Visited a model flying club that attempts endurance hovers. They want one electric, radio-controlled tandem-rotor model helicopter this year, built to stay in the hover for as long as possible. No second machine is planned. This is a premium one-off: they will pay for good work, but want nothing that only makes sense in a series.

What they ask for:
- At least 18 minutes of steady hover on one charge, in calm air.
- Flying mass 4,900 g, and 275 W from the battery in hover.
- A supply of 26.5 V off load, to suit their meters. The cells come from their own stock: nickel-cadmium sub-C, 23 mm across, 43 mm long, 1.2 V, 2 Ah, 59 g each. Their chargers take up to 24 cells in series.
- A 0.1 kg data logger, up to 60 mm tall, slung under the machine and clear of the grass.
- No more than 3 m long over the turning rotors, which is the size of their marked pad.
- With the blades off, it must go into a van space 1.5 m long, 1.4 m wide and 0.55 m high.

It flies outdoors from mown grass, on dry days, with gentle landings. Two members rig it on the field with hand tools. They also want to change a damaged blade, or take off the landing gear or the battery, without disturbing the rest.

They keep their own radio: a seven-channel receiver, 45 x 52 x 16 mm, on 4.8 V, with the usual three-pin servo plugs at 2.54 mm. The motor must stop if the signal is lost, and one pull by hand must cut the drive power.

How it is made, and by whom, is open.

# The design

**What eighteen minutes costs**

At 4.9 kg each rotor lifts 24 N. Ideal hover power falls as the discs grow: two 1,400 mm rotors need about 121 W (48 N x 2.52 m/s), two 1,200 mm rotors 141 W. I take 1,400.

At 26.5 V off load a string has 21 cells, which the chargers accept. One string holds 50 Wh. The machine would then weigh about 3.7 kg and draw some 177 W, which gives 17 minutes: too short. Two strings hold 101 Wh, and 275 W lasts 22 minutes. A third string adds about a minute and a half and takes the mass past 6 kg. So there are 42 cells, 2,478 g, half the machine.

**Two discs that overlap**

Without overlap the rotors would span 2,800 mm. I set the masts 1,225 mm apart, so the discs overlap by 175 mm and span 2,625. This shares only 5% of a disc's area and shortens spine and shaft.

Overlapping blades must never meet. The rear rotor sits 40 mm higher, but 7 degrees of flapping moves a tip 84 mm, so height alone is no protection. A blade is in the overlap only within 29 degrees of the spine (cos 29° = 612.5/700). I time the rotors 81 degrees out of step, so two blades are never there together.

That decides the drive. One motor per rotor would save the long shaft, but a slip in speed would wreck the machine. One motor, one shaft and gears hold the timing.

**A spine that also holds the gears**

A single tube could carry the bending, but each mast would need its own gearbox frame. Two carbon tubes, 19.9 mm outside and 18 inside, 104 mm apart, give each mast a bearing at both tubes with the crown gear between them. In the front bay, 12.5 N of shear per tube over half of 342 mm makes 2.1 N m, or 8 MPa.

The plates, blocks and brackets are milled from 6061 and bonded on. Dowels fix the end plates, blocks and rings on the tube ends.

**From 11,200 to 850 rpm**

An 18-tooth pinion drives a 53-tooth wheel. On each shaft end a 15-tooth pinion drives a 67-tooth crown gear. The total is 13.15 to 1. Both end pinions lie inboard of their masts, so the rotors turn opposite ways and their torques cancel.

Each mast needs 1.15 N m in hover. With 90% gear efficiency that is 2.3 / (13.15 x 0.9) = 0.19 N m at the motor, which gives 0.25 steadily and 0.45 at peak. At 520 rpm per volt, 11,200 rpm takes 21.5 V before losses, so speed holds as the pack sags.

Pinions are hobbed C45 steel; wheel and crowns are cut acetal, the crowns screwed to metal hubs. A pinion can shift along a crown gear without changing its depth of mesh, which a bevel pair would not allow. A shim under each gear hub sets the backlash.

Without a freewheel the rotors would drag a failed motor round, and the machine could drop on someone. So the 53-tooth wheel is screwed to an aluminium carrier on a one-way clutch, which holds 2.5 N m where 1.3 is needed (0.45 x 53 / 18). The clutch is a bearing with both its rings, and retainer fixes them in the carrier and on an aluminium hub. This hub joins the two shafts, so the rotors keep their timing when the motor stops.

The shaft is carbon tube, 5.96 by 4 mm. Its longest free span is 338 mm, and with a modulus of 100 GPa it whirls near 11,900 rpm, against 3,800 in use. Without the middle plate the span would be 650 mm and the whirl speed about 3,200 rpm, below running speed. The plate stays.

**Blades without a mould**

Moulded blades would need left- and right-handed moulds for four pieces. I rout them from phenolic laminate and let in a carbon strip, 8 x 2.5 mm, from below. The chord of 31.4 mm works at a mean lift coefficient of 0.72.

A 70 g blade centred 0.375 m out pulls 208 N at 850 rpm, and I size for 216. One M3 bolt holds it in double shear at 15 MPa, through a brass bush and the strip.

Each blade flaps on a 3 mm pin. A steel link carries the spindle in one piece, so drive torque bends the spindle and not a screw. PTFE-lined bushes and a thrust washer carry the pitch motion. They are smaller than ball bearings but rub more: I estimate 0.05 N m at a servo, which is rated at 0.1 and stalls at 0.3.

**Six servos for height and attitude**

Three servos move each swashplate. Both collectives give height, their difference pitches the nose, equal sideways tilt rolls and opposed tilt yaws. All servos stand on one side of the spine, in a printed PA12 cradle at each mast. The middle one reaches the far side through a 4 mm steel cross shaft.

**Battery, leads and cut-outs**

The cells hang under the spine in two rows, 483 mm long, on four releasable ties. Each string has a 20 A fuse and its own plus plug, so it is charged alone. The common minus plug is the hand stop. The 50 V, 40 A controller sits on its own seat, so the battery comes off without it, and it cuts the motor if the signal fails. A sounder warns at 23 V.

The receiver, three gyros and a mixer board share a shelf under the upper tube. Servo leads run along that tube under ties.

**Legs around the battery**

Carbon tubes, 7.9 mm outside, form a wide hexagon with bent 6061-T4 corners. It leaves about 100 mm under the pack for the logger. The whole frame comes off after four screws. The heads of the two front ones are sunk 9 mm into the yoke. On its face, 20 mm screws could back out only 12.5 mm before the mast ring; these are 12.5 mm long with their heads, and have 15 mm.

**Building and opening it**

Motor, brackets, middle plate and radio shelf go onto the tubes first. At the front, end plate, shaft and pinion follow, then the landing gear. Mast ring, block and crown gear come next, and the mast drops through from above. Cradle, swashplate, head and blades complete the front end. The rear end is built in the same way, and then the battery goes on. The spine is bonded in a jig; blocks and rings cure with their mast in both bearings. With one machine to build, parts are milled, routed, turned, hobbed, printed, laser cut or bent; none needs a mould or a press tool. The frame plates' windows get 3 mm corners for the cutter.

**Against the brief**

- Flying mass 4,900 g: missed. The pieces add up to an estimated 5.2 kg before leads. With the logger, 0.4 kg and the leads' weight must come off the 2.7 kg that is not cells. A motor of half the present 340 g would give only 0.17 kg, so gyros, spine tubes and all milled parts must get lighter too; whether that is enough has to be worked out.
- 275 W in hover: missed by estimate. Power rises with mass to the power 1.5, so 5.2 kg asks about 300 W. That cut would bring back 275 W with nothing to spare, so the hover must then be measured.
- 18 minutes: to be tested. 101 Wh at 300 W gives 20, and about 19 with leads and logger.
- Charger limit and stock cells: met, with 21 cells in series where 24 are allowed.
- 26.5 V off load: to be measured on rested strings. It asks 1.26 V a cell, while the nominal 1.2 V makes only 25.2 V; if the reading is off, the cell count has to be worked out again.
- Logger: the room is met, with over 40 mm left between a 60 mm box and the ground; two hook-and-loop straps, 20 mm wide and 500 mm long, go with the machine and hold it under the pack. It adds to the excess mass.
- 3 m over the rotors: met, 2.63 m.
- Van space: met, about 1.36 x 1.25 x 0.49 m with the blades off.
- Field work with hand tools: met for a blade (one bolt), the battery (four ties and its plugs) and the landing gear (four screws, the front ones 12.5 mm long in 15 mm of room).
- Customer's receiver and plugs: met. The shelf takes its 45 x 52 x 16 mm, five of the seven channels are used, and the mixer's pins stand at 2.54 mm. Its 4.8 V pack lasts 32 minutes (0.7 Ah at 1.3 A).
- Hand stop: missed. The plug cuts the power, but the hand goes in under the blades. It needs a pull cord to a knee of the legs, outside both discs, with too little slack to trail in the grass, and must part before the pull drags the machine along. The plug hangs upright on its leads, and a pull from the side could tear at their soldered ends: a fixed seat for one half and enough slack for the other have to be worked out, and the pull must then be tried. Stop on lost signal: to be tested.
- Cost: not costed.

These weak spots stay open. After a motor failure the clutch can only slow the fall, so nobody may stand under the machine. It also lets the rotors run on after every stop, by hand or by lost signal, so nobody may reach in before the blades stand still. The servo supply has no fuse, because a blown one would bring the machine down. Will you fly it under those two rules, and with that supply unfused? I need your answer before release. At lowest collective the swashplates tilt 7 degrees instead of 10. At rest the front blade clears the spine by an estimated 20 mm; this gap must be measured before the first run-up, and the droop stop raised if a blade can touch. A rear leg taken as a plain cantilever sees about 140 MPa standing still (15 N x 0.3 m on 32 mm³), so even gentle landings need a test.

The model that follows has neither the pull cord nor the lighter parts yet. The logger's two straps are not in it either, and must be bought besides its parts. The cord must be in before it is released to fly. So must the lighter parts, unless about 5.4 kg and 320 W will do for you?

design.py (build123d, millimetres) builds the pieces and their assembly, and ends with product, the parts list, where each made piece names the folder of its shop programs. Its other words: bodies: what moves as one, the first standing still; joins: how the copies of a body hold; joints: a tree, each at 0 in the pose drawn; stops: copies that meet at the end of a range; loops: pins that close a linkage; couples: gears, screws, belts and cables; cables: drawn only; order: each copy with the way it comes from, and how far; show: about six seconds of the product at work; yearly: how many are made in a year; spec: the ratings, loads, sizes and flows of such a product; drives: what moves each axis; tools: tool points with their payload; balances: it walks, flies, swims or balances. Part 1 of 4:

FILE: design.py
"""Electric tandem rotor model helicopter, built to hover for as long as possible.

One brushless motor turns a lengthwise shaft, and this a crown gear under each mast. Three servos move each swashplate.
x runs across the machine, y along it with the front at -y. Heights hold with the spine level.
"""
import math

from build123d import *


# ---- main sizes
SPAN = 1225
ROTOR_R = 700
ROTOR_Z = 410
REAR_RISE = 40
LOW_Z, SHAFT_Z, UP_Z = 206, 258, 310
TUBE_OFF = UP_Z - SHAFT_Z
NOSE_DOWN = 1.7  # the machine stands so on its legs
FEET_Y, FEET_Z = -580, 1.5
AZIMUTH = (29, 52)  # the blades at rest, front and rear

# ---- carbon tubes and their fits
BOND = 0.1  # comes off a tube that is bonded into a bore; the carbon tubes are bought ground to their sizes
SLIP = 0.04  # comes off a shaft that slides through a bearing
PRESS = 0.015  # comes off the seat of a bearing's outer ring
JOURNAL = 0.008  # goes onto the seat of an inner ring: k5
PIN_PRESS = 0.02  # comes off the hole for a dowel pin
RETAIN = 0.02  # goes onto a hole in which retainer holds a ring or a pin
BUSH_PLAY, END_PLAY = 0.03, 0.1  # of the pivots
TUBE_D, TUBE_BORE = 20, 18
MAST_D, MAST_BORE = 10, 8
SHAFT_D, SHAFT_BORE = 6, 4
LEG_D, LEG_BORE = 8, 6
LEAD = 0.3  # lead-in chamfer
PITCH = {2: 0.4, 2.5: 0.45, 3: 0.5}
CLEAR = {2: 2.2, 2.5: 2.7, 3: 3.4}
GEAR_HOLE, WASHER = 2.6, (6, 2.7, 0.5)  # the plastic gears sit closely on their screws' shanks, under washers

# ---- bearings: bore, outside, width, inner ring's outside, outer ring's bore
SHAFT_BEARING = (8, 16, 5, 10.6, 11)
PINION_BEARING = (5, 11, 5, 6.9, 7.3)
MAST_BEARING = (10, 15, 4, 11.6, 13.2)
SWASH_BEARING = (25, 32, 4, 27.4, 29.4)
SHAFT_SHOULDER, PINION_SHOULDER, MAST_SHOULDER = 13, 9, 13.5

# ---- plain bushes: bore, outside, length, flange, its thickness
PITCH_BUSH, CROSS_BUSH, FLAP_BUSH = (5, 7, 5), (4, 5.5, 4), (3, 4.5, 5, 7.5, 0.75)

# ---- spine fittings
PLATE_W, PLATE_H, PLATE_T, PLATE_CORNER = 26, 132, 7, 3
PLATE_AT = 41  # from the mast to the end plate
PLATE_WINDOW = (20, 28, 25)  # wide, high, from the shaft
PLATE_TAP = (9, 10.5)  # from the tube's centre
MID_PLATE_Y = -229
END_OUT, END_IN, END_SPIGOT = 13, PLATE_AT + PLATE_T, 18
END_BORE, END_STEP, END_CROSS = 16, 40, 11
DOWEL, DOWEL_AT = (2, 6), 9  # pins locate plate, block and ring on a tube end, the last two so far from the mast
BLOCK_W, BLOCK_LOW, BLOCK_TOP, BLOCK_EDGE = 26, -18, 11.5, 1
BLOCK_TAP = (8, -13, 6)  # y, z, depth
RING_D, RING_L, RING_FLAT, RING_BOSS, RING_TOP = 25, 24, 11, 18, 16
RING_SLOT = (4, 14, 5)  # wide, high, from the mast
INSIDE_R = 3  # inside corners of milled outlines

# ---- motor and first stage
MODULE = 1
MOTOR_TEETH, WHEEL_TEETH = 18, 53
BACKLASH = 0.08
MOTOR_X = -MODULE * (MOTOR_TEETH + WHEEL_TEETH) / 2
MOTOR_Y, MOTOR_D, MOTOR_L, MOTOR_BELL = 86, 36, 76, 12
MOTOR_SHAFT, MOTOR_OUT, MOTOR_PILOT, MOTOR_HOLES = 5, 20, 13, 25  # 540-size face
MOTOR_COLLAR, MOTOR_BAR = 22, (-31, -14, -38, 42)
POCKET_WALL, MOTOR_POCKET = 2, (16, 37)  # in the bracket's back, above and below the motor
BOSS_D = 22
GEAR_BRACKET_Y, GEAR_COLLAR, GEAR_ARM, GEAR_WEB, GEAR_BOSS = 273, 14, 6, 8, 17
COUPLING_Y, COUPLING_D, COUPLING_L, COUPLING_SOCKET, COUPLING_SET = 96, 12, 28, 16, 5
WHEEL_Y, WHEEL_W, WHEEL_WEB, WHEEL_DISH, WHEEL_PCD = 253, 10, 5, 44, 33
WHEEL_BORE, WHEEL_SLEEVE, WHEEL_HUB_FRONT, WHEEL_FLANGE = 26, 13, 30, (40, 4)
CLUTCH, CLUTCH_FROM, CLUTCH_RING = (22, 8, 9), 1, (10, 8, 10)  # outside, bore, length; the ring lies between clutch and shaft bearing
SHAFTS_MEET, SHAFTS_GAP = -15, 1  # in the wheel's hub, which couples the two lengths
PINION_W, PINION_SOCKET, PINION_NOSE, PINION_NECK = 12, 18, (9, 20), 6.8  # socket and neck
FLAT, SET_L = 0.5, 4  # depth of the flats under the drive's set screws, and their length

# ---- drive shaft and crown gears
END_SLEEVE_D, END_SLEEVE_L = 10, 34
STUB_L, STUB_SPIGOT, STUB_FLAT, STUB_SET = 30, 20, 9, 5  # flat and set screw from the tip
SLEEVE_FLANGE, SLEEVE_L = (10, 3), 6
END_TEETH, END_PRESSURE, CROWN_TEETH = 15, 25, 67  # 3800 rpm to 850 rpm
END_PINION_AT, END_PINION_W, END_PINION_HUB = 40, 7.5, (12, 10.5)
END_PINION_L = END_PINION_W + END_PINION_HUB[1]
END_PINION_SET = END_PINION_L - STUB_SET
CROWN_D, CROWN_DISH, CROWN_H, CROWN_WEB, CROWN_EDGE = 78, 69, 16, 4, 1.5
CROWN_MESH, CROWN_PCD = 6.7, 22  # the first from the tops of the teeth to the shaft
CROWN_PLAY, CROWN_RELIEF, CROWN_FLANK = 0.1, 0.02, 30  # added backlash, relief at a tooth's ends, steepest flank
CROWN_Z = SHAFT_Z - CROWN_MESH - CROWN_H
GEAR_SHIM = (12, 10.1, 0.2)  # under the gear hub, chosen to set the backlash
GEAR_HUB_D, GEAR_HUB_TOP, GEAR_HUB_FLANGE = 15, 267, (28, 3.5)
GEAR_BOLT_Z, GEAR_HUB_FLATS = 258, (13, 253)  # across, from
COLLAR_D, COLLAR_LEAD = 12.5, 0.2
MAST_FOOT, MAST_END_BORE = 214, 6.5
FOOT_TOP, FOOT_SPIGOT, HEAD_LOW, HEAD_SPIGOT = 270, 28, -12, 42  # the mast's metal ends; the head's from the flap pin

# ---- swashplate, from the centre of its ball
SWASH_Z = 330
UNIBALL = (16, 9, 19, 6)  # ball, its width, race, its width: GE10
STAR_D, STAR_T, STAR_BOWL, STAR_BORE = 34, 6, (24, 30, -5), 17
STAR_SHOULDER, STAR_TOP, STAR_ARM, STAR_R = (27, 6), 10.5, 7, 25
STAR_ARMS = (60, 180, 300)
STAR_BOSS, STAR_PIN, STAR_TAP = 21, (3, 5), 4.5
GUIDE_PIN = (6, 12, 3, 7.7)  # body and its length, tip and its length: it ends just short of the end plate
SWASH_RING_D, SWASH_RING_Z, SWASH_LIP = 36, (4, 12), 30
SWASH_LUG, SWASH_BALL_Z = 19.5, 8.5
SWASH_LUGS = (90, 180, 270)
SWASH_JOURNAL, SWASH_SEAT = SWASH_BEARING[0] - RETAIN, SWASH_BEARING[1] + RETAIN  # retainer holds both rings against the pitch links' pull
GUIDE_T, GUIDE_TOP, GUIDE_TIP, GUIDE_SLOT = 3, 352, 10, 3.3
GUIDE_DROP = 8.7  # from the ball's centre to the slot's floor

# ---- ball links, 4.75 with M2
BALL_D, BALL_NECK, BALL_OUT, BALL_COLLAR = 4.75, 2.8, 2.2, 2.9
EYE_D, EYE_T, EYE_L, EYE_SHANK, EYE_TAP = 7.2, 2.4, 17, 4.4, 10
ROD_D, SERVO_ROD_L, PITCH_ROD_L, ROD_THREAD = 2, 25, 56, 9

# ---- swash driver, from the centre of the swashplate's ball
DRIVER_Z, DRIVER_H, DRIVER_D = 31.5, 9, 16
DRIVER_PIVOT, DRIVER_ARM, DRIVER_END, DRIVER_FLOOR = 11.5, 14, 6, 6.5
DRIVER_WAIST = 3  # the radius arm's fork folds past it
DRIVER_W, DRIVER_GAP, DRIVER_FORK, DRIVER_PIN = 5, 5.1, 12, 2.5

# ---- rotor head, from the flap pin
FLAP_R, DROOP, CONING = 12, 4, 3
FLAP_UP = DROOP + 2 * CONING  # a blade flaps as far above its coning angle as below it
HUB_SLEEVE, HUB_FOOT, HUB_LOW, HUB_TOP, HUB_L, HUB_W = 13, -30, -7, 4.5, 44, 16
FLAP_PIN, HUB_BOLT_Z = FLAP_BUSH[0], -1
LINK_W, LINK_H, LINK_OUT = 8.6, 7, 12
HUB_SLOT, HUB_SLOT_FROM, HUB_SLOT_R, HUB_CORNER = LINK_W + 2 * FLAP_BUSH[4] + END_PLAY, 6.5, 1.6, 2
LINK_TILT, LINK_RISE = math.radians(DROOP), math.radians(FLAP_UP)
HUB_FLOOR = -(LINK_H / 2 + (HUB_L / 2 - FLAP_R) * math.sin(LINK_TILT)) / math.cos(LINK_TILT)  # the droop stop
LINK_TAIL = (-HUB_FLOOR - LINK_H / 2 * math.cos(LINK_RISE)) / math.sin(LINK_RISE)  # meets the floor as the upper stop
SPINDLE_D, SPINDLE_END, SPINDLE_FILLET, SPINDLE_TAP = PITCH_BUSH[0] - BUSH_PLAY, 31, 0.8, 8
PITCH_BUSH_AT = (13, 23)
THRUST_WASHER, SPINDLE_WASHER = (8, 5.05, 0.5), (8, 3.05, 1)  # outside, bore, thickness
THRUST_AT, SEAT_END, SEAT_RUN_OUT = SPINDLE_END - THRUST_WASHER[2], PITCH_BUSH_AT[1] + PITCH_BUSH[2], 0.5
HOLDER_W, HOLDER_H, HOLDER_FORK, HOLDER_END, HOLDER_GAP = 14, 11, 32, 54, 4.5
HOLDER_PASSAGE, HOLDER_THROAT = 5.2, 8.2
HOLDER_ARM_T, HOLDER_ARM_W, PITCH_ARM = 5, 6, 32
ARM_SWEEP = 35  # arm and ball point inboard, so that the link's eye stays clear of the ball's neck at every pitch
BOLT_AT, BOLT_HOLE, HOLDER_TAP = 47, 3.1, 4

# ---- blade, from its bolt
CHORD, LEADING = 31.4, 10.5
BLADE_L = ROTOR_R - FLAP_R - BOLT_AT
PAD_W, PAD_IN, PAD_OUT, ROOT_TAPER = 15, 12, 9, 25
PAD_T, PAD_LEAD = HOLDER_GAP - 0.1, 0.5  # it slides into the holder, whose jaws the bolt then closes
SPAR, SPAR_END_R = (640, 8, 2.5), 3.1  # carbon strip, let in from below; the bolt goes through it
SPAR_AT = (PAD_LEAD - PAD_IN, -PAD_T / 2)  # its inner end and its lower face
ROOT_BUSH = (4, BOLT_HOLE, 4.2)
SECTION_MID = 3.9  # per cent of the chord, from the chord line up to the pitch axis
E201 = [(0, 0, 0), (1.25, 1.8, -1.3), (5, 3.9, -2.3), (10, 5.6, -2.8), (20, 7.8, -3.1), (30, 8.8, -3.1), (40, 8.9, -2.8),
        (50, 8.1, -2.3), (60, 6.8, -1.7), (70, 5.3, -1.2), (80, 3.8, -0.8), (90, 2.3, -0.6), (100, 0.9, -0.6)]  # per cent: along, above, below

# ---- servos, all on the far side of the spine
SERVO = (29, 13, 7, 21, 7.5)  # case long, wide, above and below the ears, output from the near end
SERVO_EARS, SERVO_EAR_T, SERVO_HOLES = 40, 2.5, 35
SPLINE_D, SPLINE_TOP = 4.8, 11.5
HORN_R, HORN_T, HORN_HUB = 12, 3, 8
SERVO_X, SERVO_Z, SERVO_YS = 34, 286, (36, 12, -12)
CRADLE_T, CRADLE_RIM, CRADLE_FOOT, CRADLE_WEB = 4, 3, (3, 24, 10), 6
CRADLE_ARM, CRADLE_RIB, CRADLE_ROOT = 8, 12, (9, 25)  # the cross shaft's arm: wide, deep from the shaft, its root along x
CRADLE_BOSS, CRADLE_PILOT = (5, 3), 1.7
CROSS_D, COUPLER_D, COUPLER_L, COUPLER_SOCKET = CROSS_BUSH[0], 9, 9, 5  # the coupler's length beyond the spline
LEVER_D, LEVER_TIP, LEVER_T = 10, 5, 5
CROSS_FROM = SERVO_X - SPLINE_TOP - COUPLER_L + COUPLER_SOCKET
CROSS_TO = -STAR_R
CRADLE_TIP = CROSS_TO + LEVER_T + 0.5

# ---- landing gear, where it stands on the ground
FRONT_CORNER, KNEE, REAR_CORNER = (353, -619, 3.85), (622, -73, 22), (361, 433, 3.8)
FRONT_ROOT, REAR_ROOT_Y = (-574, 192), 433
BEND_D, BEND_R, KNEE_R = 10, 55, 30
FRONT_BEND, REAR_BEND, KNEE_ARM = (88, 71), (92, 60), 55  # from the corner: along the leg, along the rail
YOKE_T, YOKE_ARM, YOKE_REACH, YOKE_SOCKET, YOKE_COLLAR = 14, 12, 52, 28, 42
YOKE_SINK, YOKE_GRIP = 4.8, 5  # the front screws' heads are sunk, so that they come out before the mast ring
REAR_YOKE_ARM, YOKE_GROOVE, LEG_SLEEVE_L = 14, BEND_D + 0.2, 74
SLEEVE_SOLID, SLEEVE_SCREW = 20, YOKE_SOCKET / 2  # from the sleeve's upper end
BRACE_AT, BRACE_D = 206, 1.5
CLIP_RING, CLIP_SHANK, CLIP_SOCKET = (11.5, 14), (7.5, 42), 25

# ---- battery: two strings of 21 sub-C cells
CELLS, CELL_PITCH, CELL_D, CELL_H, CELL_BUTTON = 21, 23, 22.9, 43, (9, 1)
PACK_TOP, STRIP_T, TAB = 180.5, 0.5, (31, 8, 0.3)
POLE_OUT, POLE_SLEEVE, POWER_LEAD = 16, (12, 24, 0.5), 3.2  # the joint and its sleeve, from the last cell; the sleeve's wall
PACK_L = CELLS * CELL_PITCH
ROW_STEP = CELL_H + 2 * TAB[2] + STRIP_T
PACK_LOW, PACK_HIGH = PACK_TOP - CELL_H - ROW_STEP - TAB[2] - STRIP_T, PACK_TOP + TAB[2] + STRIP_T
SADDLE_Y, SADDLE_L, BAND_OFF, BAND, BAND_HEAD_Z = 138, 22, 7, (3.6, 1.3), 123
PACK_TIES = (207, 115, -184)
TIE = (2.5, 1)
FUSE, FUSE_Y, FUSE_PAD = (11, 30, 24), 172, (34, 20)  # one on the far side of each string
ESC, ESC_AT, ESC_LEAN, ESC_TIE = (16, 60, 27), (-25, -121, 183), 12, -17
ESC_SINK, ESC_PAD = (34, 17, 0.8, 6), (44, 20)  # the heat sink under its sleeve: long, high, proud, off centre
SEAT_T, SEAT_L, SEAT_SHELL, SEAT_Y = 2.5, 48, 24, -112  # the controller's seat on the lower tube

# ---- radio
SHELF_X, SHELF_Y, SHELF_Z, SHELF_T = (-68, 9), (-382, -236), 265, 1.5
HANGER_YS, HANGER_T, HANGER_W, HANGER_WINDOW, HANGER_TAP, HANGER_THREAD = (-246, -345), 6, 18, (10, 19), 6, 5.5
FOAM_T = 1.5
GYRO = (42, 40, 20)
GYRO_AT = ((-36, -273), (-35, -316), (-43, -356))
MIXER, MIXER_AT, MIXER_WALL = (46, 54, 16), (-46, -356, 235), 1.6  # along y, high, deep
MIXER_EAR = (28.5, 16)  # its screws: from the case's back, apart
BOARD, BOARD_HOLES, BOARD_HOLE, BOARD_Z = (40, 48, 1.6), (33, 41), 2.4, 7.6
LID_WINDOW = (10, 45, -6)  # wide, long, off centre
LAMP_AT, LAMP_WINDOW = (11.5, 13.5), 5  # the supply lamp and its hole in the lid
HEADERS, HEADER_PITCH, HEADER_H, PIN_PITCH = 12, 3.7, 8.5, 2.54  # three pins each, for servo plugs
SERVO_PLUG = (8, 3, 14)
RECEIVER = (45, 52, 16)
RX_PACK, RX_PACK_AT = (15, 57, 50), (-22, -303)
SOUNDER, SOUNDER_Y, SOUNDER_Z, SOUNDER_CLIP = (32, 14), 256, 338, (24, 18)
SOUNDER_DISH = (26, 4)
RED_BANDS, BLACK_BANDS = (-380, -475), (-60, 190, 350, 500)
LOOM = (10.4, 2.3)  # servo leads beside the upper tube: from its centre, radius

UP = (Align.CENTER, Align.CENTER, Align.MIN)
CUT = Mode.SUBTRACT


# ================================================================ features
def barrel(d, z0, z1, mode=Mode.ADD, at=(0, 0)):
    with Locations((*at, z0)):
        Cylinder(d / 2, z1 - z0, align=UP, mode=mode)


def slab(xs, ys, zs, mode=Mode.ADD):
    with Locations(tuple(sum(pair) / 2 for pair in (xs, ys, zs))):
        Box(*(abs(b - a) for a, b in (xs, ys, zs)), mode=mode)


def drilled(d, at, along, depth, point=False):
    """A hole from a point along a direction, with or without the drill's point."""
    with Locations(Plane(at, z_dir=along)):
        Cylinder(d / 2, depth, align=UP, mode=CUT)
        if point:
            with Locations((0, 0, depth)):
                Cone(d / 2, 0, 0.3 * d, align=UP, mode=CUT)


def tapped(d, at, along, depth):
    """A blind thread, drilled three pitches deeper."""
    drilled(d, at, along, depth)
    drilled(d - PITCH[d], at, along, depth + 3 * PITCH[d], point=True)


def lead_in(builder, d, z, at=(0, 0), size=LEAD):
    rims = [e for e in builder.edges().filter_by(GeomType.CIRCLE) if abs(e.radius - d / 2) < 1e-3 and (e.arc_center - Vector(*at, z)).length < 1e-3]
    chamfer(rims, size)


def polar(r, angle, z=0):
    return Vector(r * math.cos(math.radians(angle)), r * math.sin(math.radians(angle)), z)


def rounded_inside(face, r=INSIDE_R):
    """The outline with its inside corners as a cutter leaves them."""
    def hollow(v):
        ring = [Vector(v) + polar(0.05, 15 * k + 7) for k in range(24)]
        return sum(face.is_inside(p) for p in ring) > 13
    return face.fillet_2d(r, [v for v in face.vertices() if hollow(v)])


def bar(a, b, w):
    """A strip of width w between two points of a sketch."""
    a, b = Vector(*a), Vector(*b)
    with Locations((a + b) / 2):
        Rectangle((b - a).length, w, rotation=math.degrees(math.atan2(b.Y - a.Y, b.X - a.X)))


def involute(angle):
    return math.tan(angle) - angle


def gear_outline(teeth, pressure_angle=20):
    """Involute teeth, the first on +x."""
    pressure, pitch = math.radians(pressure_angle), MODULE * teeth / 2
    base, tip, root = pitch * math.cos(pressure), pitch + MODULE, pitch - 1.25 * MODULE

    def half(r):
        return math.degrees((math.pi / 2 - BACKLASH / MODULE) / teeth + involute(pressure) - involute(math.acos(min(base / r, 1))))

    start, step, edges = max(base, root), 360 / teeth, []
    flank = (start, (start + tip) / 2, tip)
    for k in range(teeth):
        mid = k * step
        for side in (-1, 1):
            edges.append(Edge.make_three_point_arc(*(polar(r, mid + side * half(r)) for r in flank)))
            if start > root:
                edges.append(Edge.make_line(polar(root, mid + side * half(start)), polar(start, mid + side * half(start))))
        edges.append(Edge.make_three_point_arc(*(polar(tip, mid + s * half(tip)) for s in (-1, 0, 1))))
        edges.append(Edge.make_three_point_arc(*(polar(root, mid + a) for a in (half(start), step / 2, step - half(start)))))
    return Face(Wire(edges))


def tube(d, bore, length):
    with BuildPart() as piece:
        with BuildSketch():
            Circle(d / 2)
            Circle(bore / 2, mode=CUT)
        extrude(amount=length)
    return piece.part


def strap(outline, section, head=None):
    """A band drawn tight round an outline, with a cable tie's head at a point."""
    with BuildPart() as piece:
        with BuildSketch():
            add(outline)
            offset(amount=section[1])
            add(outline, mode=CUT)
        extrude(amount=section[0] / 2, both=True)
        if head:
            with Locations(head):
                Box(4, 4, section[0] + 2)
    return piece.part


# ================================================================ places
STANCE = Pos(0, FEET_Y, 0) * Rot(NOSE_DOWN, 0, 0) * Pos(0, -FEET_Y, -FEET_Z)


def seat(at, z_dir, x_dir=None):
    return Location(Plane(origin=at, x_dir=x_dir, z_dir=z_dir))


def spot(place, *point):
    return (place * Pos(*point)).position


def way(place, *direction):
    return (spot(place, *direction) - place.position).normalized()


def across(y, z, x=0):
    """On the spine, with the piece's z toward the front and its y up."""
    return STANCE * seat((x, y, z), (0, -1, 0), (1, 0, 0))


def rearward(y, z, x=0):
    return STANCE * seat((x, y, z), (0, 1, 0), (1, 0, 0))


MAST_YS, RISES = (-SPAN / 2, SPAN / 2), (0, REAR_RISE)
MASTS = [STANCE * Pos(0, y, 0) for y in MAST_YS]
ENDS = [mast * Rot(0, 0, turn) for mast, turn in zip(MASTS, (0, 180))]  # y points inboard
SWASHES = [mast * Pos(0, 0, SWASH_Z + rise) for mast, rise in zip(MASTS, RISES)]
RINGS = [swash * Rot(0, 0, a) for swash, a in zip(SWASHES, AZIMUTH)]
HUBS = [ring * Pos(0, 0, ROTOR_Z - SWASH_Z) for ring in RINGS]
FLAPS = [hub * Rot(0, 0, turn) * Pos(FLAP_R, 0, 0) * Rot(0, DROOP, 0) for hub in HUBS for turn in (0, 180)]
HOLDERS = [flap * Rot(180 if k < 2 else 0, 0, 0) for k, flap in enumerate(FLAPS)]  # the front rotor turns clockwise
SPINDLES = [flap * seat((0, 0, 0), (1, 0, 0), (0, 1, 0)) for flap in FLAPS]  # z along the blade, x along the flap pin
END_PLATES = [end * seat((0, PLATE_AT, SHAFT_Z), (0, 1, 0), (1, 0, 0)) for end in ENDS]
PLATES = [*END_PLATES, rearward(MID_PLATE_Y, SHAFT_Z)]
END_SLEEVES = [end * seat((0, PLATE_AT + PLATE_T, SHAFT_Z), (0, -1, 0), (0, 0, -1)) for end in ENDS]
END_PINIONS = [end * seat((0, END_PINION_AT, SHAFT_Z), (0, -1, 0), (0, 0, -1)) for end in ENDS]
CROWNS = [end * Pos(0, 0, CROWN_Z) * Rot(0, 0, 90) for end in ENDS]
DOWELS = [place * seat((0, y, z), (0, 0, heading)) for end, mast in zip(ENDS, MASTS) for place, y, z, heading in (
    (end, PLATE_AT + PLATE_T / 2, SHAFT_Z + PLATE_H / 2, -1), (end, PLATE_AT + PLATE_T / 2, SHAFT_Z - PLATE_H / 2, 1),
    (end, DOWEL_AT, LOW_Z - RING_D / 2, 1), (mast, -DOWEL_AT, UP_Z + BLOCK_TOP, -1))]
MOTOR_BRACKET = across(MOTOR_Y + PLATE_T, SHAFT_Z)
GEAR_BRACKET = across(GEAR_BRACKET_Y + PLATE_T, SHAFT_Z)
MOTOR = rearward(MOTOR_Y, SHAFT_Z, MOTOR_X)
COUPLING = rearward(COUPLING_Y, SHAFT_Z, MOTOR_X)
WHEEL = rearward(WHEEL_Y, SHAFT_Z)
WHEEL_TIPS = [WHEEL * Pos(0, 0, SHAFTS_MEET + s * SHAFTS_GAP / 2) * Rot(0, 0, -90) * Rot(0, turn, 0) for s, turn in ((-1, 0), (1, 180))]
STUBS = [tip for pinion, wheel in zip(END_PINIONS, WHEEL_TIPS) for tip in (pinion * Pos(0, 0, END_PINION_L), wheel)]
MOTOR_PINION = rearward(WHEEL_Y - (PINION_W - WHEEL_W) / 2, SHAFT_Z, MOTOR_X)
SHAFT_SEATS = [*[plate * Pos(0, 0, PLATE_T) for plate in PLATES], MOTOR_BRACKET * Pos(0, 0, PLATE_T), GEAR_BRACKET * Pos(0, 0, PLATE_T)]
SHAFT_BEARINGS = [place * Pos(0, 0, -SHAFT_BEARING[2]) for place in SHAFT_SEATS]
PINION_SEAT = GEAR_BRACKET * Pos(MOTOR_X, 0, PLATE_T - PINION_BEARING[2])
MAST_BEARINGS = [mast * Pos(0, 0, z) for mast in MASTS for z in (LOW_Z + RING_TOP - MAST_BEARING[2], UP_Z + BLOCK_LOW)]
SERVOS = [mast * seat((SERVO_X, y, SERVO_Z + rise), (-1, 0, 0), (0, 0, -1)) for mast, rise in zip(MASTS, RISES) for y in SERVO_YS]
HORNS = [servo * Pos(0, 0, SERVO_X - CROSS_TO - HORN_T / 2 if k % 3 == 1 else SPLINE_TOP) * Rot(0, 0, 90) for k, servo in enumerate(SERVOS)]
CROSS_SHAFTS = [servo * Pos(0, 0, SERVO_X - CROSS_FROM) * Rot(0, 0, 90) for servo in SERVOS[1::3]]
COUPLERS = [servo * Pos(0, 0, SPLINE_TOP) * Rot(0, 0, 90) for servo in SERVOS[1::3]]
CROSS_LEVERS = [horn * Pos(0, 0, (HORN_T - LEVER_T) / 2) for horn in HORNS[1::3]]
PLAIN_HORNS = [horn for k, horn in enumerate(HORNS) if k % 3 != 1]
GUIDES = [end * seat((0, PLATE_AT, UP_Z), (0, -1, 0), (1, 0, 0)) for end in ENDS]
GUIDE_PINS = [swash * Rot(0, 0, turn) * seat((0, STAR_BOSS, 0), (0, 1, 0)) for swash, turn in zip(SWASHES, (0, 180))]
KNUCKLE = -DRIVER_PIVOT - DRIVER_ARM
DRIVER_BALL = Vector(-SWASH_LUG - BALL_NECK, 0, SWASH_BALL_Z)
RADIUS_ARM = Vector(KNUCKLE, 0, DRIVER_Z) - DRIVER_BALL
RADIUS_ARMS = [ring * seat(DRIVER_BALL, RADIUS_ARM, RADIUS_ARM.cross(Vector(0, 1, 0))) for ring in RINGS]

# a ball's z points away from what it is screwed to; each link runs from its lower ball to its upper one
HORN_BALLS = [horn * Pos(HORN_R, 0, HORN_T / 2 + BALL_NECK) for horn in HORNS]
STAR_BALLS = [swash * seat(polar(STAR_R + BALL_NECK, a), polar(1, a)) for swash in SWASHES for a in STAR_ARMS]
RING_BALLS = [ring * seat(polar(SWASH_LUG + BALL_NECK, a, SWASH_BALL_Z), polar(1, a)) for ring, turns in zip(RINGS, ((270, 90), (90, 270))) for a in turns]
ARM_WAY = polar(1, 90 + ARM_SWEEP)
ARM_TIP = Vector(0, PITCH_ARM) - ARM_WAY * BALL_NECK
HOLDER_BALLS = [holder * seat((0, PITCH_ARM, 0), ARM_WAY) for holder in HOLDERS]
DRIVER_BALLS = [ring * seat(DRIVER_BALL, (-1, 0, 0)) for ring in RINGS]
LINKS = [*zip(HORN_BALLS, STAR_BALLS), *zip(RING_BALLS, HOLDER_BALLS)]
BALLS = [ball for link in LINKS for ball in link]


def eye_place(ball, other):
    line, axis = (other.position - ball.position).normalized(), way(ball, 0, 0, 1)
    return seat(ball.position, line, axis - line * axis.dot(line))


def rod_place(low, high, length):
    line = (high.position - low.position).normalized()
    return seat((low.position + high.position) / 2 - line * length / 2, line)


# the right half of the landing gear; the left half is its mirror
FRONT_APEX, REAR_APEX = spot(STANCE, 0, *FRONT_ROOT), spot(STANCE, 0, REAR_ROOT_Y, UP_Z)
GEAR_LINE = [FRONT_APEX, Vector(FRONT_CORNER), Vector(KNEE), Vector(REAR_CORNER), REAR_APEX]
GEAR_WAYS = [(b - a).normalized() for a, b in zip(GEAR_LINE, GEAR_LINE[1:])]
FRONT_ANGLE, KNEE_ANGLE, REAR_ANGLE = (a.get_angle(b) for a, b in zip(GEAR_WAYS, GEAR_WAYS[1:]))
FRONT_TURN, KNEE_TURN, REAR_TURN = (r * math.tan(math.radians(a / 2)) for r, a in ((BEND_R, FRONT_ANGLE), (KNEE_R, KNEE_ANGLE), (BEND_R, REAR_ANGLE)))
ROOT_GAP = YOKE_REACH - YOKE_SOCKET
GEAR_STOPS = [(ROOT_GAP, FRONT_TURN + 1), (FRONT_TURN + 1, KNEE_TURN + 1), (KNEE_TURN + 1, REAR_TURN + 1), (REAR_TURN + 1, ROOT_GAP + SLEEVE_SOLID)]
GEAR_LENGTHS = [math.floor((b - a).length - sum(stops)) for a, b, stops in zip(GEAR_LINE, GEAR_LINE[1:], GEAR_STOPS)]
FRONT_YOKE = across(MAST_YS[0] + PLATE_AT, LOW_Z)
REAR_YOKE = across(REAR_ROOT_Y + YOKE_T / 2, UP_Z)
FRONT_SOCKET = [spot(FRONT_YOKE.inverse(), *(FRONT_APEX + GEAR_WAYS[0] * s)) for s in (0, YOKE_REACH)]
REAR_SOCKET = [spot(REAR_YOKE.inverse(), *(REAR_APEX - GEAR_WAYS[3] * s)) for s in (0, YOKE_REACH)]
BRACE_END = REAR_APEX - GEAR_WAYS[3] * BRACE_AT
BRACE_L = 2 * math.floor(BRACE_END.X - CLIP_SHANK[1] + CLIP_SOCKET)
CLIP_ANGLE = GEAR_WAYS[3].get_angle(Vector(-1, 0, 0))
SIDES = (-1, 1)


def sided(v, side):
    return Vector(side * v.X, v.Y, v.Z)


def gear_tubes(k):
    return [seat(sided(GEAR_LINE[k] + GEAR_WAYS[k] * GEAR_STOPS[k][0], s), sided(GEAR_WAYS[k], s)) for s in SIDES]


def corners(at, coming, going):
    return [seat(sided(at, s), sided(coming, s).cross(sided(going, s)), sided(coming, s)) for s in SIDES]


# cells stand plus down and plus up by turns, so that each string has minus in front; the upper string comes first
CELL_YS = [(k - CELLS // 2) * CELL_PITCH for k in range(CELLS)]
ROW_TOPS = (PACK_TOP, PACK_TOP - ROW_STEP)
CELL_PLACES = [STANCE * Pos(0, y, top - CELL_H / 2) * Rot(180 * (1 - k % 2), 0, 0) for top in ROW_TOPS for k, y in enumerate(CELL_YS)]
TAB_PLACES = [STANCE * Pos(0, (k - CELLS / 2) * CELL_PITCH, top - (k % 2) * (CELL_H + TAB[2])) * Rot(0, 0, 90) for top in ROW_TOPS for k in range(1, CELLS)]
POLE_PLACES = [STANCE * Pos(0, s * CELL_YS[-1], top - (s > 0) * (CELL_H + TAB[2])) * Rot(0, 0, s * 90) for top in ROW_TOPS for s in SIDES]
ESC_LEVEL = Pos(*ESC_AT) * Rot(ESC_LEAN, 0, 0)
ESC_PLACE = STANCE * ESC_LEVEL
FUSE_ZS = [top - CELL_H / 2 for top in ROW_TOPS]
SHELF_TOP = SHELF_Z + SHELF_T
GYROS = [STANCE * seat((*GYRO_AT[0], SHELF_TOP + FOAM_T + GYRO[1] / 2), (-1, 0, 0), (0, -1, 0)),
         STANCE * seat((*GYRO_AT[1], SHELF_TOP + FOAM_T + GYRO[1] / 2), (0, -1, 0), (1, 0, 0)),
         STANCE * Pos(*GYRO_AT[2], SHELF_TOP + FOAM_T + GYRO[2] / 2)]
MIXER_PLACE = STANCE * seat(MIXER_AT, (1, 0, 0), (0, 1, 0))
MIXER_SCREWS = [(MIXER_AT[0] + MIXER_EAR[0], MIXER_AT[1] - 8 + s * MIXER_EAR[1] / 2) for s in SIDES]
HANGER_SCREWS = [(s * HANGER_TAP, y) for y in HANGER_YS for s in SIDES]
BOARD_SCREWS = [(a * BOARD_HOLES[0] / 2, b * BOARD_HOLES[1] / 2) for a in SIDES for b in SIDES]
TIE_SLOTS = [*[(GYRO_AT[0][0] + s * (GYRO[2] + TIE[1]) / 2, GYRO_AT[0][1], 90) for s in SIDES],
             *[(GYRO_AT[1][0], GYRO_AT[1][1] + s * (GYRO[2] + TIE[1]) / 2, 0) for s in SIDES],
             *[(GYRO_AT[2][0], GYRO_AT[2][1] + s * (GYRO[1] + TIE[1]) / 2, 0) for s in SIDES],
             *[(RX_PACK_AT[0] + s * (RX_PACK[0] + TIE[1]) / 2, RX_PACK_AT[1] + 4, 90) for s in SIDES]]
HEADER_YS = [(k - (HEADERS - 1) / 2) * HEADER_PITCH for k in range(HEADERS)]
PLUG_Z = BOARD_Z + BOARD[2] + PIN_PITCH
HANGING = {"upper plus": (20, -130, 116), "lower plus": (-20, -144, 106), "minus": (-20, -173, 92), "switch": (-40, -315, 84), "plug": (-45, -365, 125), "charge": (-45, -412, 70)}
SPINE_L = SPAN - 2 * END_IN
SHAFT_LS = [round((a.position - b.position).length - 2 * STUB_L, 1) for a, b in zip(STUBS[::2], STUBS[1::2])]
MAST_LS = [ROTOR_Z + rise + HEAD_LOW - FOOT_TOP for rise in RISES]
MOTOR_TUBE_Y = COUPLING_Y + COUPLING_L - COUPLING_SOCKET
MOTOR_TUBE_L = WHEEL_Y - (PINION_W - WHEEL_W) / 2 - PINION_NOSE[1] + PINION_SOCKET - MOTOR_TUBE_Y - 1
CROWN_SCREWS = [polar(CROWN_PCD / 2, 90 * k) for k in range(4)]
WHEEL_SCREWS = [polar(WHEEL_PCD / 2, 120 * k) for k in range(3)]
WHEEL_SETS = [SHAFTS_MEET + s * (SHAFTS_GAP / 2 + STUB_SET) for s in SIDES]
FUSE_X = CELL_PITCH / 2 + FOAM_T + FUSE[0] / 2


# ================================================================ spine
END_DOWELS = (-DOWEL_AT, DOWEL_AT, PLATE_AT + PLATE_T / 2)


def make_tube_end():
    """Bonded into a carbon tube, and takes the hole for the mast in its place"""
    with BuildPart() as end:
        barrel(TUBE_D - BOND, -END_OUT, END_IN)
        barrel(TUBE_BORE - BOND, END_IN, END_IN + END_SPIGOT)
        barrel(END_BORE, -END_OUT, END_IN + END_SPIGOT, CUT)
        barrel(TUBE_BORE, -END_OUT, END_STEP, CUT)
        lead_in(end, TUBE_BORE - BOND, END_IN + END_SPIGOT)
        lead_in(end, TUBE_D - BOND, -END_OUT)
        drilled(END_CROSS, (0, -TUBE_D, 0), (0, 1, 0), 2 * TUBE_D)
        for z in END_DOWELS:
            drilled(DOWEL[0] + RETAIN, (0, -TUBE_D, z), (0, 1, 0), 2 * TUBE_D)
    return end.part


def bearing_seat(builder, bearing, shoulder, at=(0, 0), fit=-PRESS):
    barrel(shoulder, 0, PLATE_T, CUT, at)
    barrel(bearing[1] + fit, PLATE_T - bearing[2], PLATE_T, CUT, at)
    lead_in(builder, bearing[1] + fit, PLATE_T, at)


def tube_bores(builder, top, ys=(-TUBE_OFF, TUBE_OFF)):
    for y in ys:
        barrel(TUBE_D, 0, top, CUT, (0, y))
        lead_in(builder, TUBE_D, top, (0, y))
        lead_in(builder, TUBE_D, 0, (0, y))


PLATE_TAPS = [(a * PLATE_TAP[0], b * (TUBE_OFF + PLATE_TAP[1])) for a in SIDES for b in SIDES]


def make_frame_plate():
    with BuildPart() as plate:
        with BuildSketch():
            RectangleRounded(PLATE_W, PLATE_H, PLATE_CORNER)
            with Locations((0, PLATE_WINDOW[2]), (0, -PLATE_WINDOW[2])):
                RectangleRounded(*PLATE_WINDOW[:2], INSIDE_R, mode=CUT)
        extrude(amount=PLATE_T)
        tube_bores(plate, PLATE_T)
        bearing_seat(plate, SHAFT_BEARING, SHAFT_SHOULDER)
        for at in PLATE_TAPS:
            barrel(2.5, 0, PLATE_T, CUT, at)
        for s in SIDES:
            drilled(DOWEL[0] + RETAIN, (0, s * PLATE_H / 2, PLATE_T / 2), (0, -s, 0), DOWEL[1])
    return plate.part


def make_mast_block():
    with BuildPart() as block:
        with BuildSketch(Plane.XY.offset(BLOCK_LOW)):
            RectangleRounded(BLOCK_W, BLOCK_W, BLOCK_EDGE)
        extrude(amount=BLOCK_TOP - BLOCK_LOW)
        barrel(MAST_SHOULDER, BLOCK_LOW, BLOCK_TOP, CUT)
        barrel(MAST_BEARING[1] - PRESS, BLOCK_LOW, BLOCK_LOW + MAST_BEARING[2], CUT)
        lead_in(block, MAST_BEARING[1] - PRESS, BLOCK_LOW)
        drilled(TUBE_D, (0, -BLOCK_W / 2, 0), (0, 1, 0), BLOCK_W)
        drilled(DOWEL[0] + RETAIN, (0, -DOWEL_AT, BLOCK_TOP), (0, 0, -1), DOWEL[1])
        for s in SIDES:
            lead_in(block, TUBE_D, 0, (0, s * BLOCK_W / 2))
            tapped(2.5, (BLOCK_W / 2, s * BLOCK_TAP[0], BLOCK_TAP[1]), (-1, 0, 0), BLOCK_TAP[2])
    return block.part


def ring_slot():
    with BuildSketch(Plane.YZ) as slot:
        with Locations((RING_SLOT[2], 0)):
            SlotOverall(RING_SLOT[1], RING_SLOT[0], rotation=90)
    return slot.sketch


def make_mast_ring():
    with BuildSketch() as outline:
        Circle(RING_D / 2)
        Rectangle(RING_BOSS, RING_TOP, align=(Align.CENTER, Align.MIN))
    with BuildPart() as ring:
        extrude(Plane.XZ * rounded_inside(outline.face()), amount=RING_L / 2, both=True)
        slab((-RING_D, RING_D), (-RING_L, RING_L), (RING_FLAT, RING_TOP), CUT)
        barrel(RING_BOSS, RING_FLAT, RING_TOP)
        barrel(MAST_SHOULDER, 0, RING_TOP, CUT)
        barrel(MAST_BEARING[1] - PRESS, RING_TOP - MAST_BEARING[2], RING_TOP, CUT)
        lead_in(ring, MAST_BEARING[1] - PRESS, RING_TOP)
        drilled(TUBE_D, (0, -RING_L / 2, 0), (0, 1, 0), RING_L)
        for s in SIDES:
            lead_in(ring, TUBE_D, 0, (0, s * RING_L / 2))
        drilled(DOWEL[0] + RETAIN, (0, DOWEL_AT, -RING_D / 2), (0, 0, 1), DOWEL[1])
        extrude(ring_slot(), amount=RING_D, both=True, mode=CUT)
    return ring.part


def motor_pockets():
    left, right, *_ = MOTOR_BAR
    with BuildSketch() as pockets:
        with Locations(*[((left + right) / 2, s * sum(MOTOR_POCKET) / 2) for s in SIDES]):
            RectangleRounded(right - left - 2 * POCKET_WALL, MOTOR_POCKET[1] - MOTOR_POCKET[0], INSIDE_R + 0.1)
    return pockets.sketch


def make_motor_bracket():
    left, right, low, high = MOTOR_BAR
    with BuildSketch() as outline:
        with Locations((0, TUBE_OFF), (0, -TUBE_OFF)):
            Circle(RING_D / 2)
        with Locations((MOTOR_X, 0)):
            Circle(MOTOR_D / 2)
        Circle(BOSS_D / 2)
        bar((0, 0), (left, 0), GEAR_WEB + 4)
        Polygon((left, low), (-GEAR_ARM, -TUBE_OFF - 4), (0, -TUBE_OFF), (0, -TUBE_OFF + GEAR_ARM), (right, low + 4), (right, high - 6),
                (0, TUBE_OFF - GEAR_ARM), (0, TUBE_OFF), (-GEAR_ARM, TUBE_OFF), (left, high), align=None)
    with BuildPart() as bracket:
        extrude(rounded_inside(outline.face(), 1.6), amount=PLATE_T, dir=(0, 0, 1))
        for s in SIDES:
            barrel(RING_D - 1, PLATE_T, MOTOR_COLLAR, at=(0, s * TUBE_OFF))
            barrel(CLEAR[3], 0, PLATE_T, CUT, (MOTOR_X, s * MOTOR_HOLES / 2))
        tube_bores(bracket, MOTOR_COLLAR)
        bearing_seat(bracket, SHAFT_BEARING, SHAFT_SHOULDER)
        barrel(MOTOR_PILOT, 0, PLATE_T, CUT, (MOTOR_X, 0))
        lead_in(bracket, MOTOR_PILOT, PLATE_T, (MOTOR_X, 0))
        extrude(motor_pockets(), amount=PLATE_T - POCKET_WALL, mode=CUT)
    return bracket.part


def make_gear_bracket():
    with BuildSketch() as outline:
        with Locations((0, TUBE_OFF), (0, -TUBE_OFF)):
            Circle(RING_D / 2)
        with Locations((MOTOR_X, 0)):
            Circle(GEAR_BOSS / 2)
        Circle(BOSS_D / 2)
        bar((0, -TUBE_OFF), (0, TUBE_OFF), GEAR_WEB)
        for s in SIDES:
            bar((MOTOR_X - 3, 0), (-GEAR_ARM, s * TUBE_OFF), GEAR_ARM)
    with BuildPart() as bracket:
        extrude(rounded_inside(outline.face(), 1.6), amount=PLATE_T, dir=(0, 0, 1))
        for s in SIDES:
            barrel(RING_D - 1, PLATE_T, GEAR_COLLAR, at=(0, s * TUBE_OFF))
        tube_bores(bracket, GEAR_COLLAR)
        bearing_seat(bracket, SHAFT_BEARING, SHAFT_SHOULDER)
        bearing_seat(bracket, PINION_BEARING, PINION_SHOULDER, (MOTOR_X, 0), RETAIN)  # only its inner ring is pressed
    return bracket.part


# ================================================================ drive
def make_motor_can():
    with BuildPart() as can:
        barrel(MOTOR_D, -MOTOR_L, 0)
        fillet(can.edges().filter_by(GeomType.CIRCLE), 1.5)
        barrel(MOTOR_PILOT - BOND, 0, 2)
        for z in (MOTOR_BELL - MOTOR_L, -6):
            with BuildSketch(Plane.XY.offset(z)):
                Circle(MOTOR_D)
                Circle(MOTOR_D / 2 - 0.4, mode=CUT)
            extrude(amount=0.6, mode=CUT)
        barrel(MOTOR_D - 6, -MOTOR_L, 1 - MOTOR_L, CUT)
        barrel(MOTOR_PILOT, -MOTOR_L - 1, 1 - MOTOR_L)
        for a in (-45, 135):
            barrel(4.5, -MOTOR_L - 0.5, 1 - MOTOR_L, at=tuple(polar(11, a))[:2])
        for a in (45, 195, 255):
            barrel(5.5, -MOTOR_L, 5 - MOTOR_L, CUT, tuple(polar(11, a))[:2])
        barrel(MOTOR_SHAFT + 0.04, -MOTOR_L - 1, 2, CUT)
        for s in SIDES:
            barrel(3, -7, 0, CUT, (0, s * MOTOR_HOLES / 2))
    return can.part


def make_motor_rotor():
    with BuildPart() as rotor:
        barrel(MOTOR_SHAFT - 0.02, -MOTOR_L - 1, MOTOR_OUT)
        lead_in(rotor, MOTOR_SHAFT - 0.02, MOTOR_OUT)
        slab((-MOTOR_SHAFT, FLAT - MOTOR_SHAFT / 2), (-MOTOR_SHAFT, MOTOR_SHAFT), (MOTOR_OUT - 9, MOTOR_OUT), CUT)
    return rotor.part


def make_coupling():
    with BuildPart() as coupling:
        barrel(COUPLING_D, 0, COUPLING_L)
        barrel(MOTOR_SHAFT, 0, COUPLING_L, CUT)
        barrel(SHAFT_D, COUPLING_L - COUPLING_SOCKET, COUPLING_L, CUT)
        for d, z in ((COUPLING_D, 0), (COUPLING_D, COUPLING_L), (MOTOR_SHAFT, 0), (SHAFT_D, COUPLING_L)):
            lead_in(coupling, d, z)
        drilled(3, (0, 0, COUPLING_SET), (-1, 0, 0), COUPLING_D)
    return coupling.part


PINION_SHOULDER_AT = GEAR_BRACKET_Y - WHEEL_Y + (PINION_W - WHEEL_W) / 2


def make_motor_pinion():
    tip = PINION_SHOULDER_AT + PINION_BEARING[2] + 1
    with BuildPart() as pinion:
        extrude(gear_outline(MOTOR_TEETH), amount=PINION_W, dir=(0, 0, 1))
        barrel(PINION_NOSE[0], -PINION_NOSE[1], 0)
        barrel(PINION_NECK, PINION_W, PINION_SHOULDER_AT)
        barrel(PINION_BEARING[0] + JOURNAL, PINION_SHOULDER_AT, tip)
        drilled(SHAFT_D, (0, 0, -PINION_NOSE[1]), (0, 0, 1), PINION_SOCKET, point=True)
        for d, z in ((PINION_BEARING[0] + JOURNAL, tip), (PINION_NOSE[0], -PINION_NOSE[1]), (SHAFT_D, -PINION_NOSE[1])):
            lead_in(pinion, d, z)
    return pinion.part


def make_reduction_wheel():
    with BuildPart() as wheel:
        extrude(gear_outline(WHEEL_TEETH), amount=WHEEL_W, dir=(0, 0, 1))
        barrel(WHEEL_DISH, 0, WHEEL_W - WHEEL_WEB, CUT)
        barrel(WHEEL_BORE, 0, WHEEL_W, CUT)
        lead_in(wheel, WHEEL_BORE, WHEEL_W - WHEEL_WEB)
        for p in WHEEL_SCREWS:
            barrel(GEAR_HOLE, 0, WHEEL_W, CUT, (p.X, p.Y))
    return wheel.part


def make_wheel_hub():
    """Joins the two shafts. Clutch, ring and shaft bearing slide onto it and are fixed with retainer"""
    journal, end = CLUTCH[1] - SLIP, GEAR_BRACKET_Y - WHEEL_Y + SLEEVE_L
    with BuildPart() as hub:
        barrel(WHEEL_SLEEVE, -WHEEL_HUB_FRONT, 0)
        barrel(CLUTCH_RING[0], 0, CLUTCH_FROM)
        barrel(journal, CLUTCH_FROM, end)
        barrel(SHAFT_D, -WHEEL_HUB_FRONT, end, CUT)
        for d, z in ((journal, end), (SHAFT_D, end), (WHEEL_SLEEVE, -WHEEL_HUB_FRONT), (SHAFT_D, -WHEEL_HUB_FRONT)):
            lead_in(hub, d, z)
        for z in WHEEL_SETS:
            drilled(3, (0, 0, z), (-1, 0, 0), WHEEL_SLEEVE)
    return hub.part


def make_clutch_carrier():
    """The clutch is fixed in it with retainer, the way round that lets the rotors run ahead of the motor"""
    face, end = WHEEL_W - WHEEL_WEB, CLUTCH_FROM + CLUTCH[2]
    with BuildPart() as carrier:
        barrel(WHEEL_BORE - SLIP, CLUTCH_FROM, end)
        barrel(WHEEL_FLANGE[0], face - WHEEL_FLANGE[1], face)
        barrel(CLUTCH[0] + RETAIN, CLUTCH_FROM, end, CUT)
        for d in (WHEEL_BORE - SLIP, CLUTCH[0] + RETAIN):
            lead_in(carrier, d, end)
        for p in WHEEL_SCREWS:
            barrel(2.5, face - WHEEL_FLANGE[1], face, CUT, (p.X, p.Y))
    return carrier.part


def make_clutch_ring():
    return tube(*CLUTCH_RING)


def bearing_sleeve(d, length, journal):
    """Pressed into a bearing. The shaft slides through it and is fixed with retainer, which warmth frees again."""
    with BuildPart() as sleeve:
        barrel(d, -length, 0)
        barrel(SHAFT_BEARING[0] + JOURNAL, 0, journal)
        barrel(SHAFT_D, -length, journal, CUT)
        for rim, z in ((SHAFT_BEARING[0] + JOURNAL, journal), (SHAFT_D, journal), (d, -length), (SHAFT_D, -length)):
            lead_in(sleeve, rim, z)
    return sleeve.part


END_JOURNAL = PLATE_AT + PLATE_T - END_PINION_AT


def make_shaft_sleeve():
    return bearing_sleeve(*SLEEVE_FLANGE, SLEEVE_L)


def make_end_sleeve():
    return bearing_sleeve(END_SLEEVE_D, END_SLEEVE_L, END_JOURNAL)


def make_shaft_stub():
    """Bonded into each end of a carbon shaft, and no thicker than this"""
    with BuildPart() as stub:
        barrel(SHAFT_D - SLIP, -STUB_L, 0)
        barrel(SHAFT_BORE - BOND, -STUB_L - STUB_SPIGOT, -STUB_L)
        lead_in(stub, SHAFT_D - SLIP, 0)
        lead_in(stub, SHAFT_BORE - BOND, -STUB_L - STUB_SPIGOT)
        slab((-SHAFT_D, SHAFT_D), (-SHAFT_D, FLAT - SHAFT_D / 2), (-STUB_FLAT, 0), CUT)
    return stub.part


def make_end_pinion():
    with BuildPart() as pinion:
        extrude(gear_outline(END_TEETH, END_PRESSURE), amount=END_PINION_W, dir=(0, 0, 1))
        barrel(END_PINION_HUB[0], END_PINION_W, END_PINION_L)
        barrel(SHAFT_D, 0, END_PINION_L, CUT)
        lead_in(pinion, END_PINION_HUB[0], END_PINION_L)
        lead_in(pinion, SHAFT_D, 0)
        drilled(3, (0, 0, END_PINION_SET), (0, -1, 0), END_PINION_HUB[0])
    return pinion.part

def crown_gap(r):
    """A tooth gap at that radius is the rack on which the pinion rolls there. Gives the height of its root, and the slope of its flanks."""
    pressure, rolling = math.radians(END_PRESSURE), r * END_TEETH / CROWN_TEETH
    flank = math.acos(MODULE * END_TEETH / 2 * math.cos(pressure) / rolling)
    relief = CROWN_RELIEF * ((4 * r - CROWN_D - CROWN_DISH) / (CROWN_D - CROWN_DISH)) ** 2
    half = rolling * (math.pi / 2 / END_TEETH + involute(pressure) - involute(flank)) + CROWN_PLAY / 2 + relief
    return CROWN_H + CROWN_MESH - rolling - half / math.tan(flank), math.tan(max(flank, math.radians(CROWN_FLANK)))


CROWN_RADII = [CROWN_DISH / 2 - 0.5 + k * (CROWN_D - CROWN_DISH + 2) / 8 for k in range(5)]


def make_crown_gear():
    with BuildPart() as gap:
        for r in CROWN_RADII:
            (root, slope), top = crown_gap(r), CROWN_H + 0.02
            with BuildSketch(Plane.YZ.offset(r)):
                Polygon((0, root), ((top - root) * slope, top), ((root - top) * slope, top), align=None)
        loft(ruled=True)
    with BuildPart() as gear:
        barrel(CROWN_D, 0, CROWN_H)
        lead_in(gear, CROWN_D, 0, size=CROWN_EDGE)
        barrel(CROWN_DISH, CROWN_WEB, CROWN_H, CUT)
        barrel(GEAR_HUB_D, 0, CROWN_H, CUT)
        lead_in(gear, GEAR_HUB_D, 0)
        for p in CROWN_SCREWS:
            barrel(GEAR_HOLE, 0, CROWN_WEB, CUT, (p.X, p.Y))
        with PolarLocations(0, CROWN_TEETH):
            add(gap.part, mode=CUT)
    return gear.part


GEAR_HUB_FOOT = LOW_Z + RING_TOP + GEAR_SHIM[2] - CROWN_Z


def make_gear_hub():
    """The crown gear lies on its flange, and the mesh presses it there."""
    top, flange = GEAR_HUB_TOP - CROWN_Z, -GEAR_HUB_FLANGE[1]
    with BuildPart() as hub:
        barrel(COLLAR_D, GEAR_HUB_FOOT, flange)
        barrel(GEAR_HUB_FLANGE[0], flange, 0)
        barrel(GEAR_HUB_D - SLIP, 0, top)
        barrel(MAST_D, GEAR_HUB_FOOT, top, CUT)
        for d, z in ((MAST_D, top), (GEAR_HUB_D - SLIP, top), (COLLAR_D, GEAR_HUB_FOOT)):
            lead_in(hub, d, z)
        for p in CROWN_SCREWS:
            barrel(2.5, flange, 0, CUT, (p.X, p.Y))
        for s in SIDES:
            slab((-GEAR_HUB_D, GEAR_HUB_D), (s * GEAR_HUB_FLATS[0] / 2, s * GEAR_HUB_D), (GEAR_HUB_FLATS[1] - CROWN_Z, top), CUT)
        drilled(BOLT_HOLE, (0, -GEAR_HUB_D / 2, GEAR_BOLT_Z - CROWN_Z), (0, 1, 0), GEAR_HUB_D)
    return hub.part


COLLAR_L = UP_Z + BLOCK_LOW - GEAR_HUB_TOP


def make_mast_collar():
    """Passes the rotor's lift from the gear hub to the upper bearing. Faced to fit, it takes out the mast's end play."""
    with BuildPart() as collar:
        barrel(COLLAR_D, 0, COLLAR_L)
        barrel(MAST_D, 0, COLLAR_L, CUT)
        lead_in(collar, MAST_D, COLLAR_L, size=COLLAR_LEAD)
    return collar.part


def mast_end(length, spigot, bolt):
    """Bonded into the carbon mast. It takes a cross bolt, and its spigot backs the wall under a bearing or set screw"""
    with BuildPart() as end:
        barrel(MAST_D - SLIP, -length, 0)
        barrel(MAST_BORE - BOND, 0, spigot)
        barrel(MAST_END_BORE, -length, spigot, CUT)
        lead_in(end, MAST_D - SLIP, -length)
        lead_in(end, MAST_BORE - BOND, spigot)
        drilled(BOLT_HOLE, (0, -MAST_D / 2, -bolt), (0, 1, 0), MAST_D)
    return end.part


FOOT_SIZES = (FOOT_TOP - MAST_FOOT, FOOT_SPIGOT, FOOT_TOP - GEAR_BOLT_Z)
HEAD_SIZES = (HUB_TOP - HEAD_LOW, HEAD_SPIGOT, HUB_BOLT_Z - HEAD_LOW)


def make_mast_foot():
    return mast_end(*FOOT_SIZES)


def make_mast_head():
    return mast_end(*HEAD_SIZES)


# ================================================================ swashplate and its driver
def make_uniball():
    with BuildPart() as ball:
        Sphere(UNIBALL[0] / 2)
        Box(UNIBALL[2], UNIBALL[2], UNIBALL[1], mode=Mode.INTERSECT)
        Cylinder(MAST_D / 2, UNIBALL[0], mode=CUT)
    return ball.part


def make_uniball_race():
    with BuildPart() as race:
        Cylinder(UNIBALL[2] / 2, UNIBALL[3])
        Sphere(UNIBALL[0] / 2 + 0.03, mode=CUT)
    return race.part


def make_swash_star():
    with BuildSketch() as outline:
        Circle(STAR_D / 2)
        for a in STAR_ARMS:
            bar((0, 0), tuple(polar(STAR_R, a))[:2], STAR_ARM)
        bar((0, -STAR_BOSS), (0, STAR_BOSS), STAR_ARM - 1)
    with BuildPart() as star:
        extrude(rounded_inside(outline.face(), 1.1), amount=STAR_T / 2, both=True)
        with Locations((0, 0, STAR_BOWL[2])):
            Cone(STAR_BOWL[0] / 2, STAR_BOWL[1] / 2, -STAR_BOWL[2] - STAR_T / 2, align=UP)
        barrel(STAR_SHOULDER[0], STAR_T / 2, STAR_SHOULDER[1])
        barrel(SWASH_JOURNAL, STAR_SHOULDER[1], STAR_TOP)
        barrel(STAR_BORE, STAR_BOWL[2], STAR_TOP, CUT)
        barrel(UNIBALL[2] + SLIP, STAR_BOWL[2], UNIBALL[3] / 2, CUT)  # the plastic race is bonded in
        lead_in(star, UNIBALL[2] + SLIP, STAR_BOWL[2])
        lead_in(star, SWASH_JOURNAL, STAR_TOP)
        for a in STAR_ARMS:
            tapped(2, polar(STAR_R, a), polar(-1, a), STAR_TAP)
        for s in SIDES:
            drilled(STAR_PIN[0], (0, s * STAR_BOSS, 0), (0, -s, 0), STAR_PIN[1] + 0.5, point=True)
    return star.part


SWASH_SEAT_TOP = STAR_SHOULDER[1] + SWASH_BEARING[2]


def make_swash_ring():
    low, high = SWASH_RING_Z
    with BuildSketch(Plane.XY) as outline:
        Circle(SWASH_RING_D / 2)
        for a in SWASH_LUGS:
            bar((0, 0), tuple(polar(SWASH_LUG, a))[:2], STAR_ARM - 1)
    with BuildPart() as ring:
        extrude(Pos(0, 0, low) * rounded_inside(outline.face(), 1.6), amount=high - low, dir=(0, 0, 1))
        barrel(SWASH_LIP, low, high, CUT)
        barrel(SWASH_SEAT, low, SWASH_SEAT_TOP, CUT)
        lead_in(ring, SWASH_SEAT, low)
        for a in SWASH_LUGS:
            drilled(2, polar(SWASH_LUG, a, SWASH_BALL_Z), polar(-1, a), SWASH_LUG / 2)
    return ring.part


def make_guide_pin():
    body, length, tip, reach = GUIDE_PIN
    with BuildPart() as pin:
        barrel(STAR_PIN[0] - SLIP, -STAR_PIN[1], 0)
        barrel(body, 0, length)
        barrel(tip, length, length + reach)
        for d, z in ((tip, length + reach), (body, length), (STAR_PIN[0] - SLIP, -STAR_PIN[1])):
            lead_in(pin, d, z)
    return pin.part
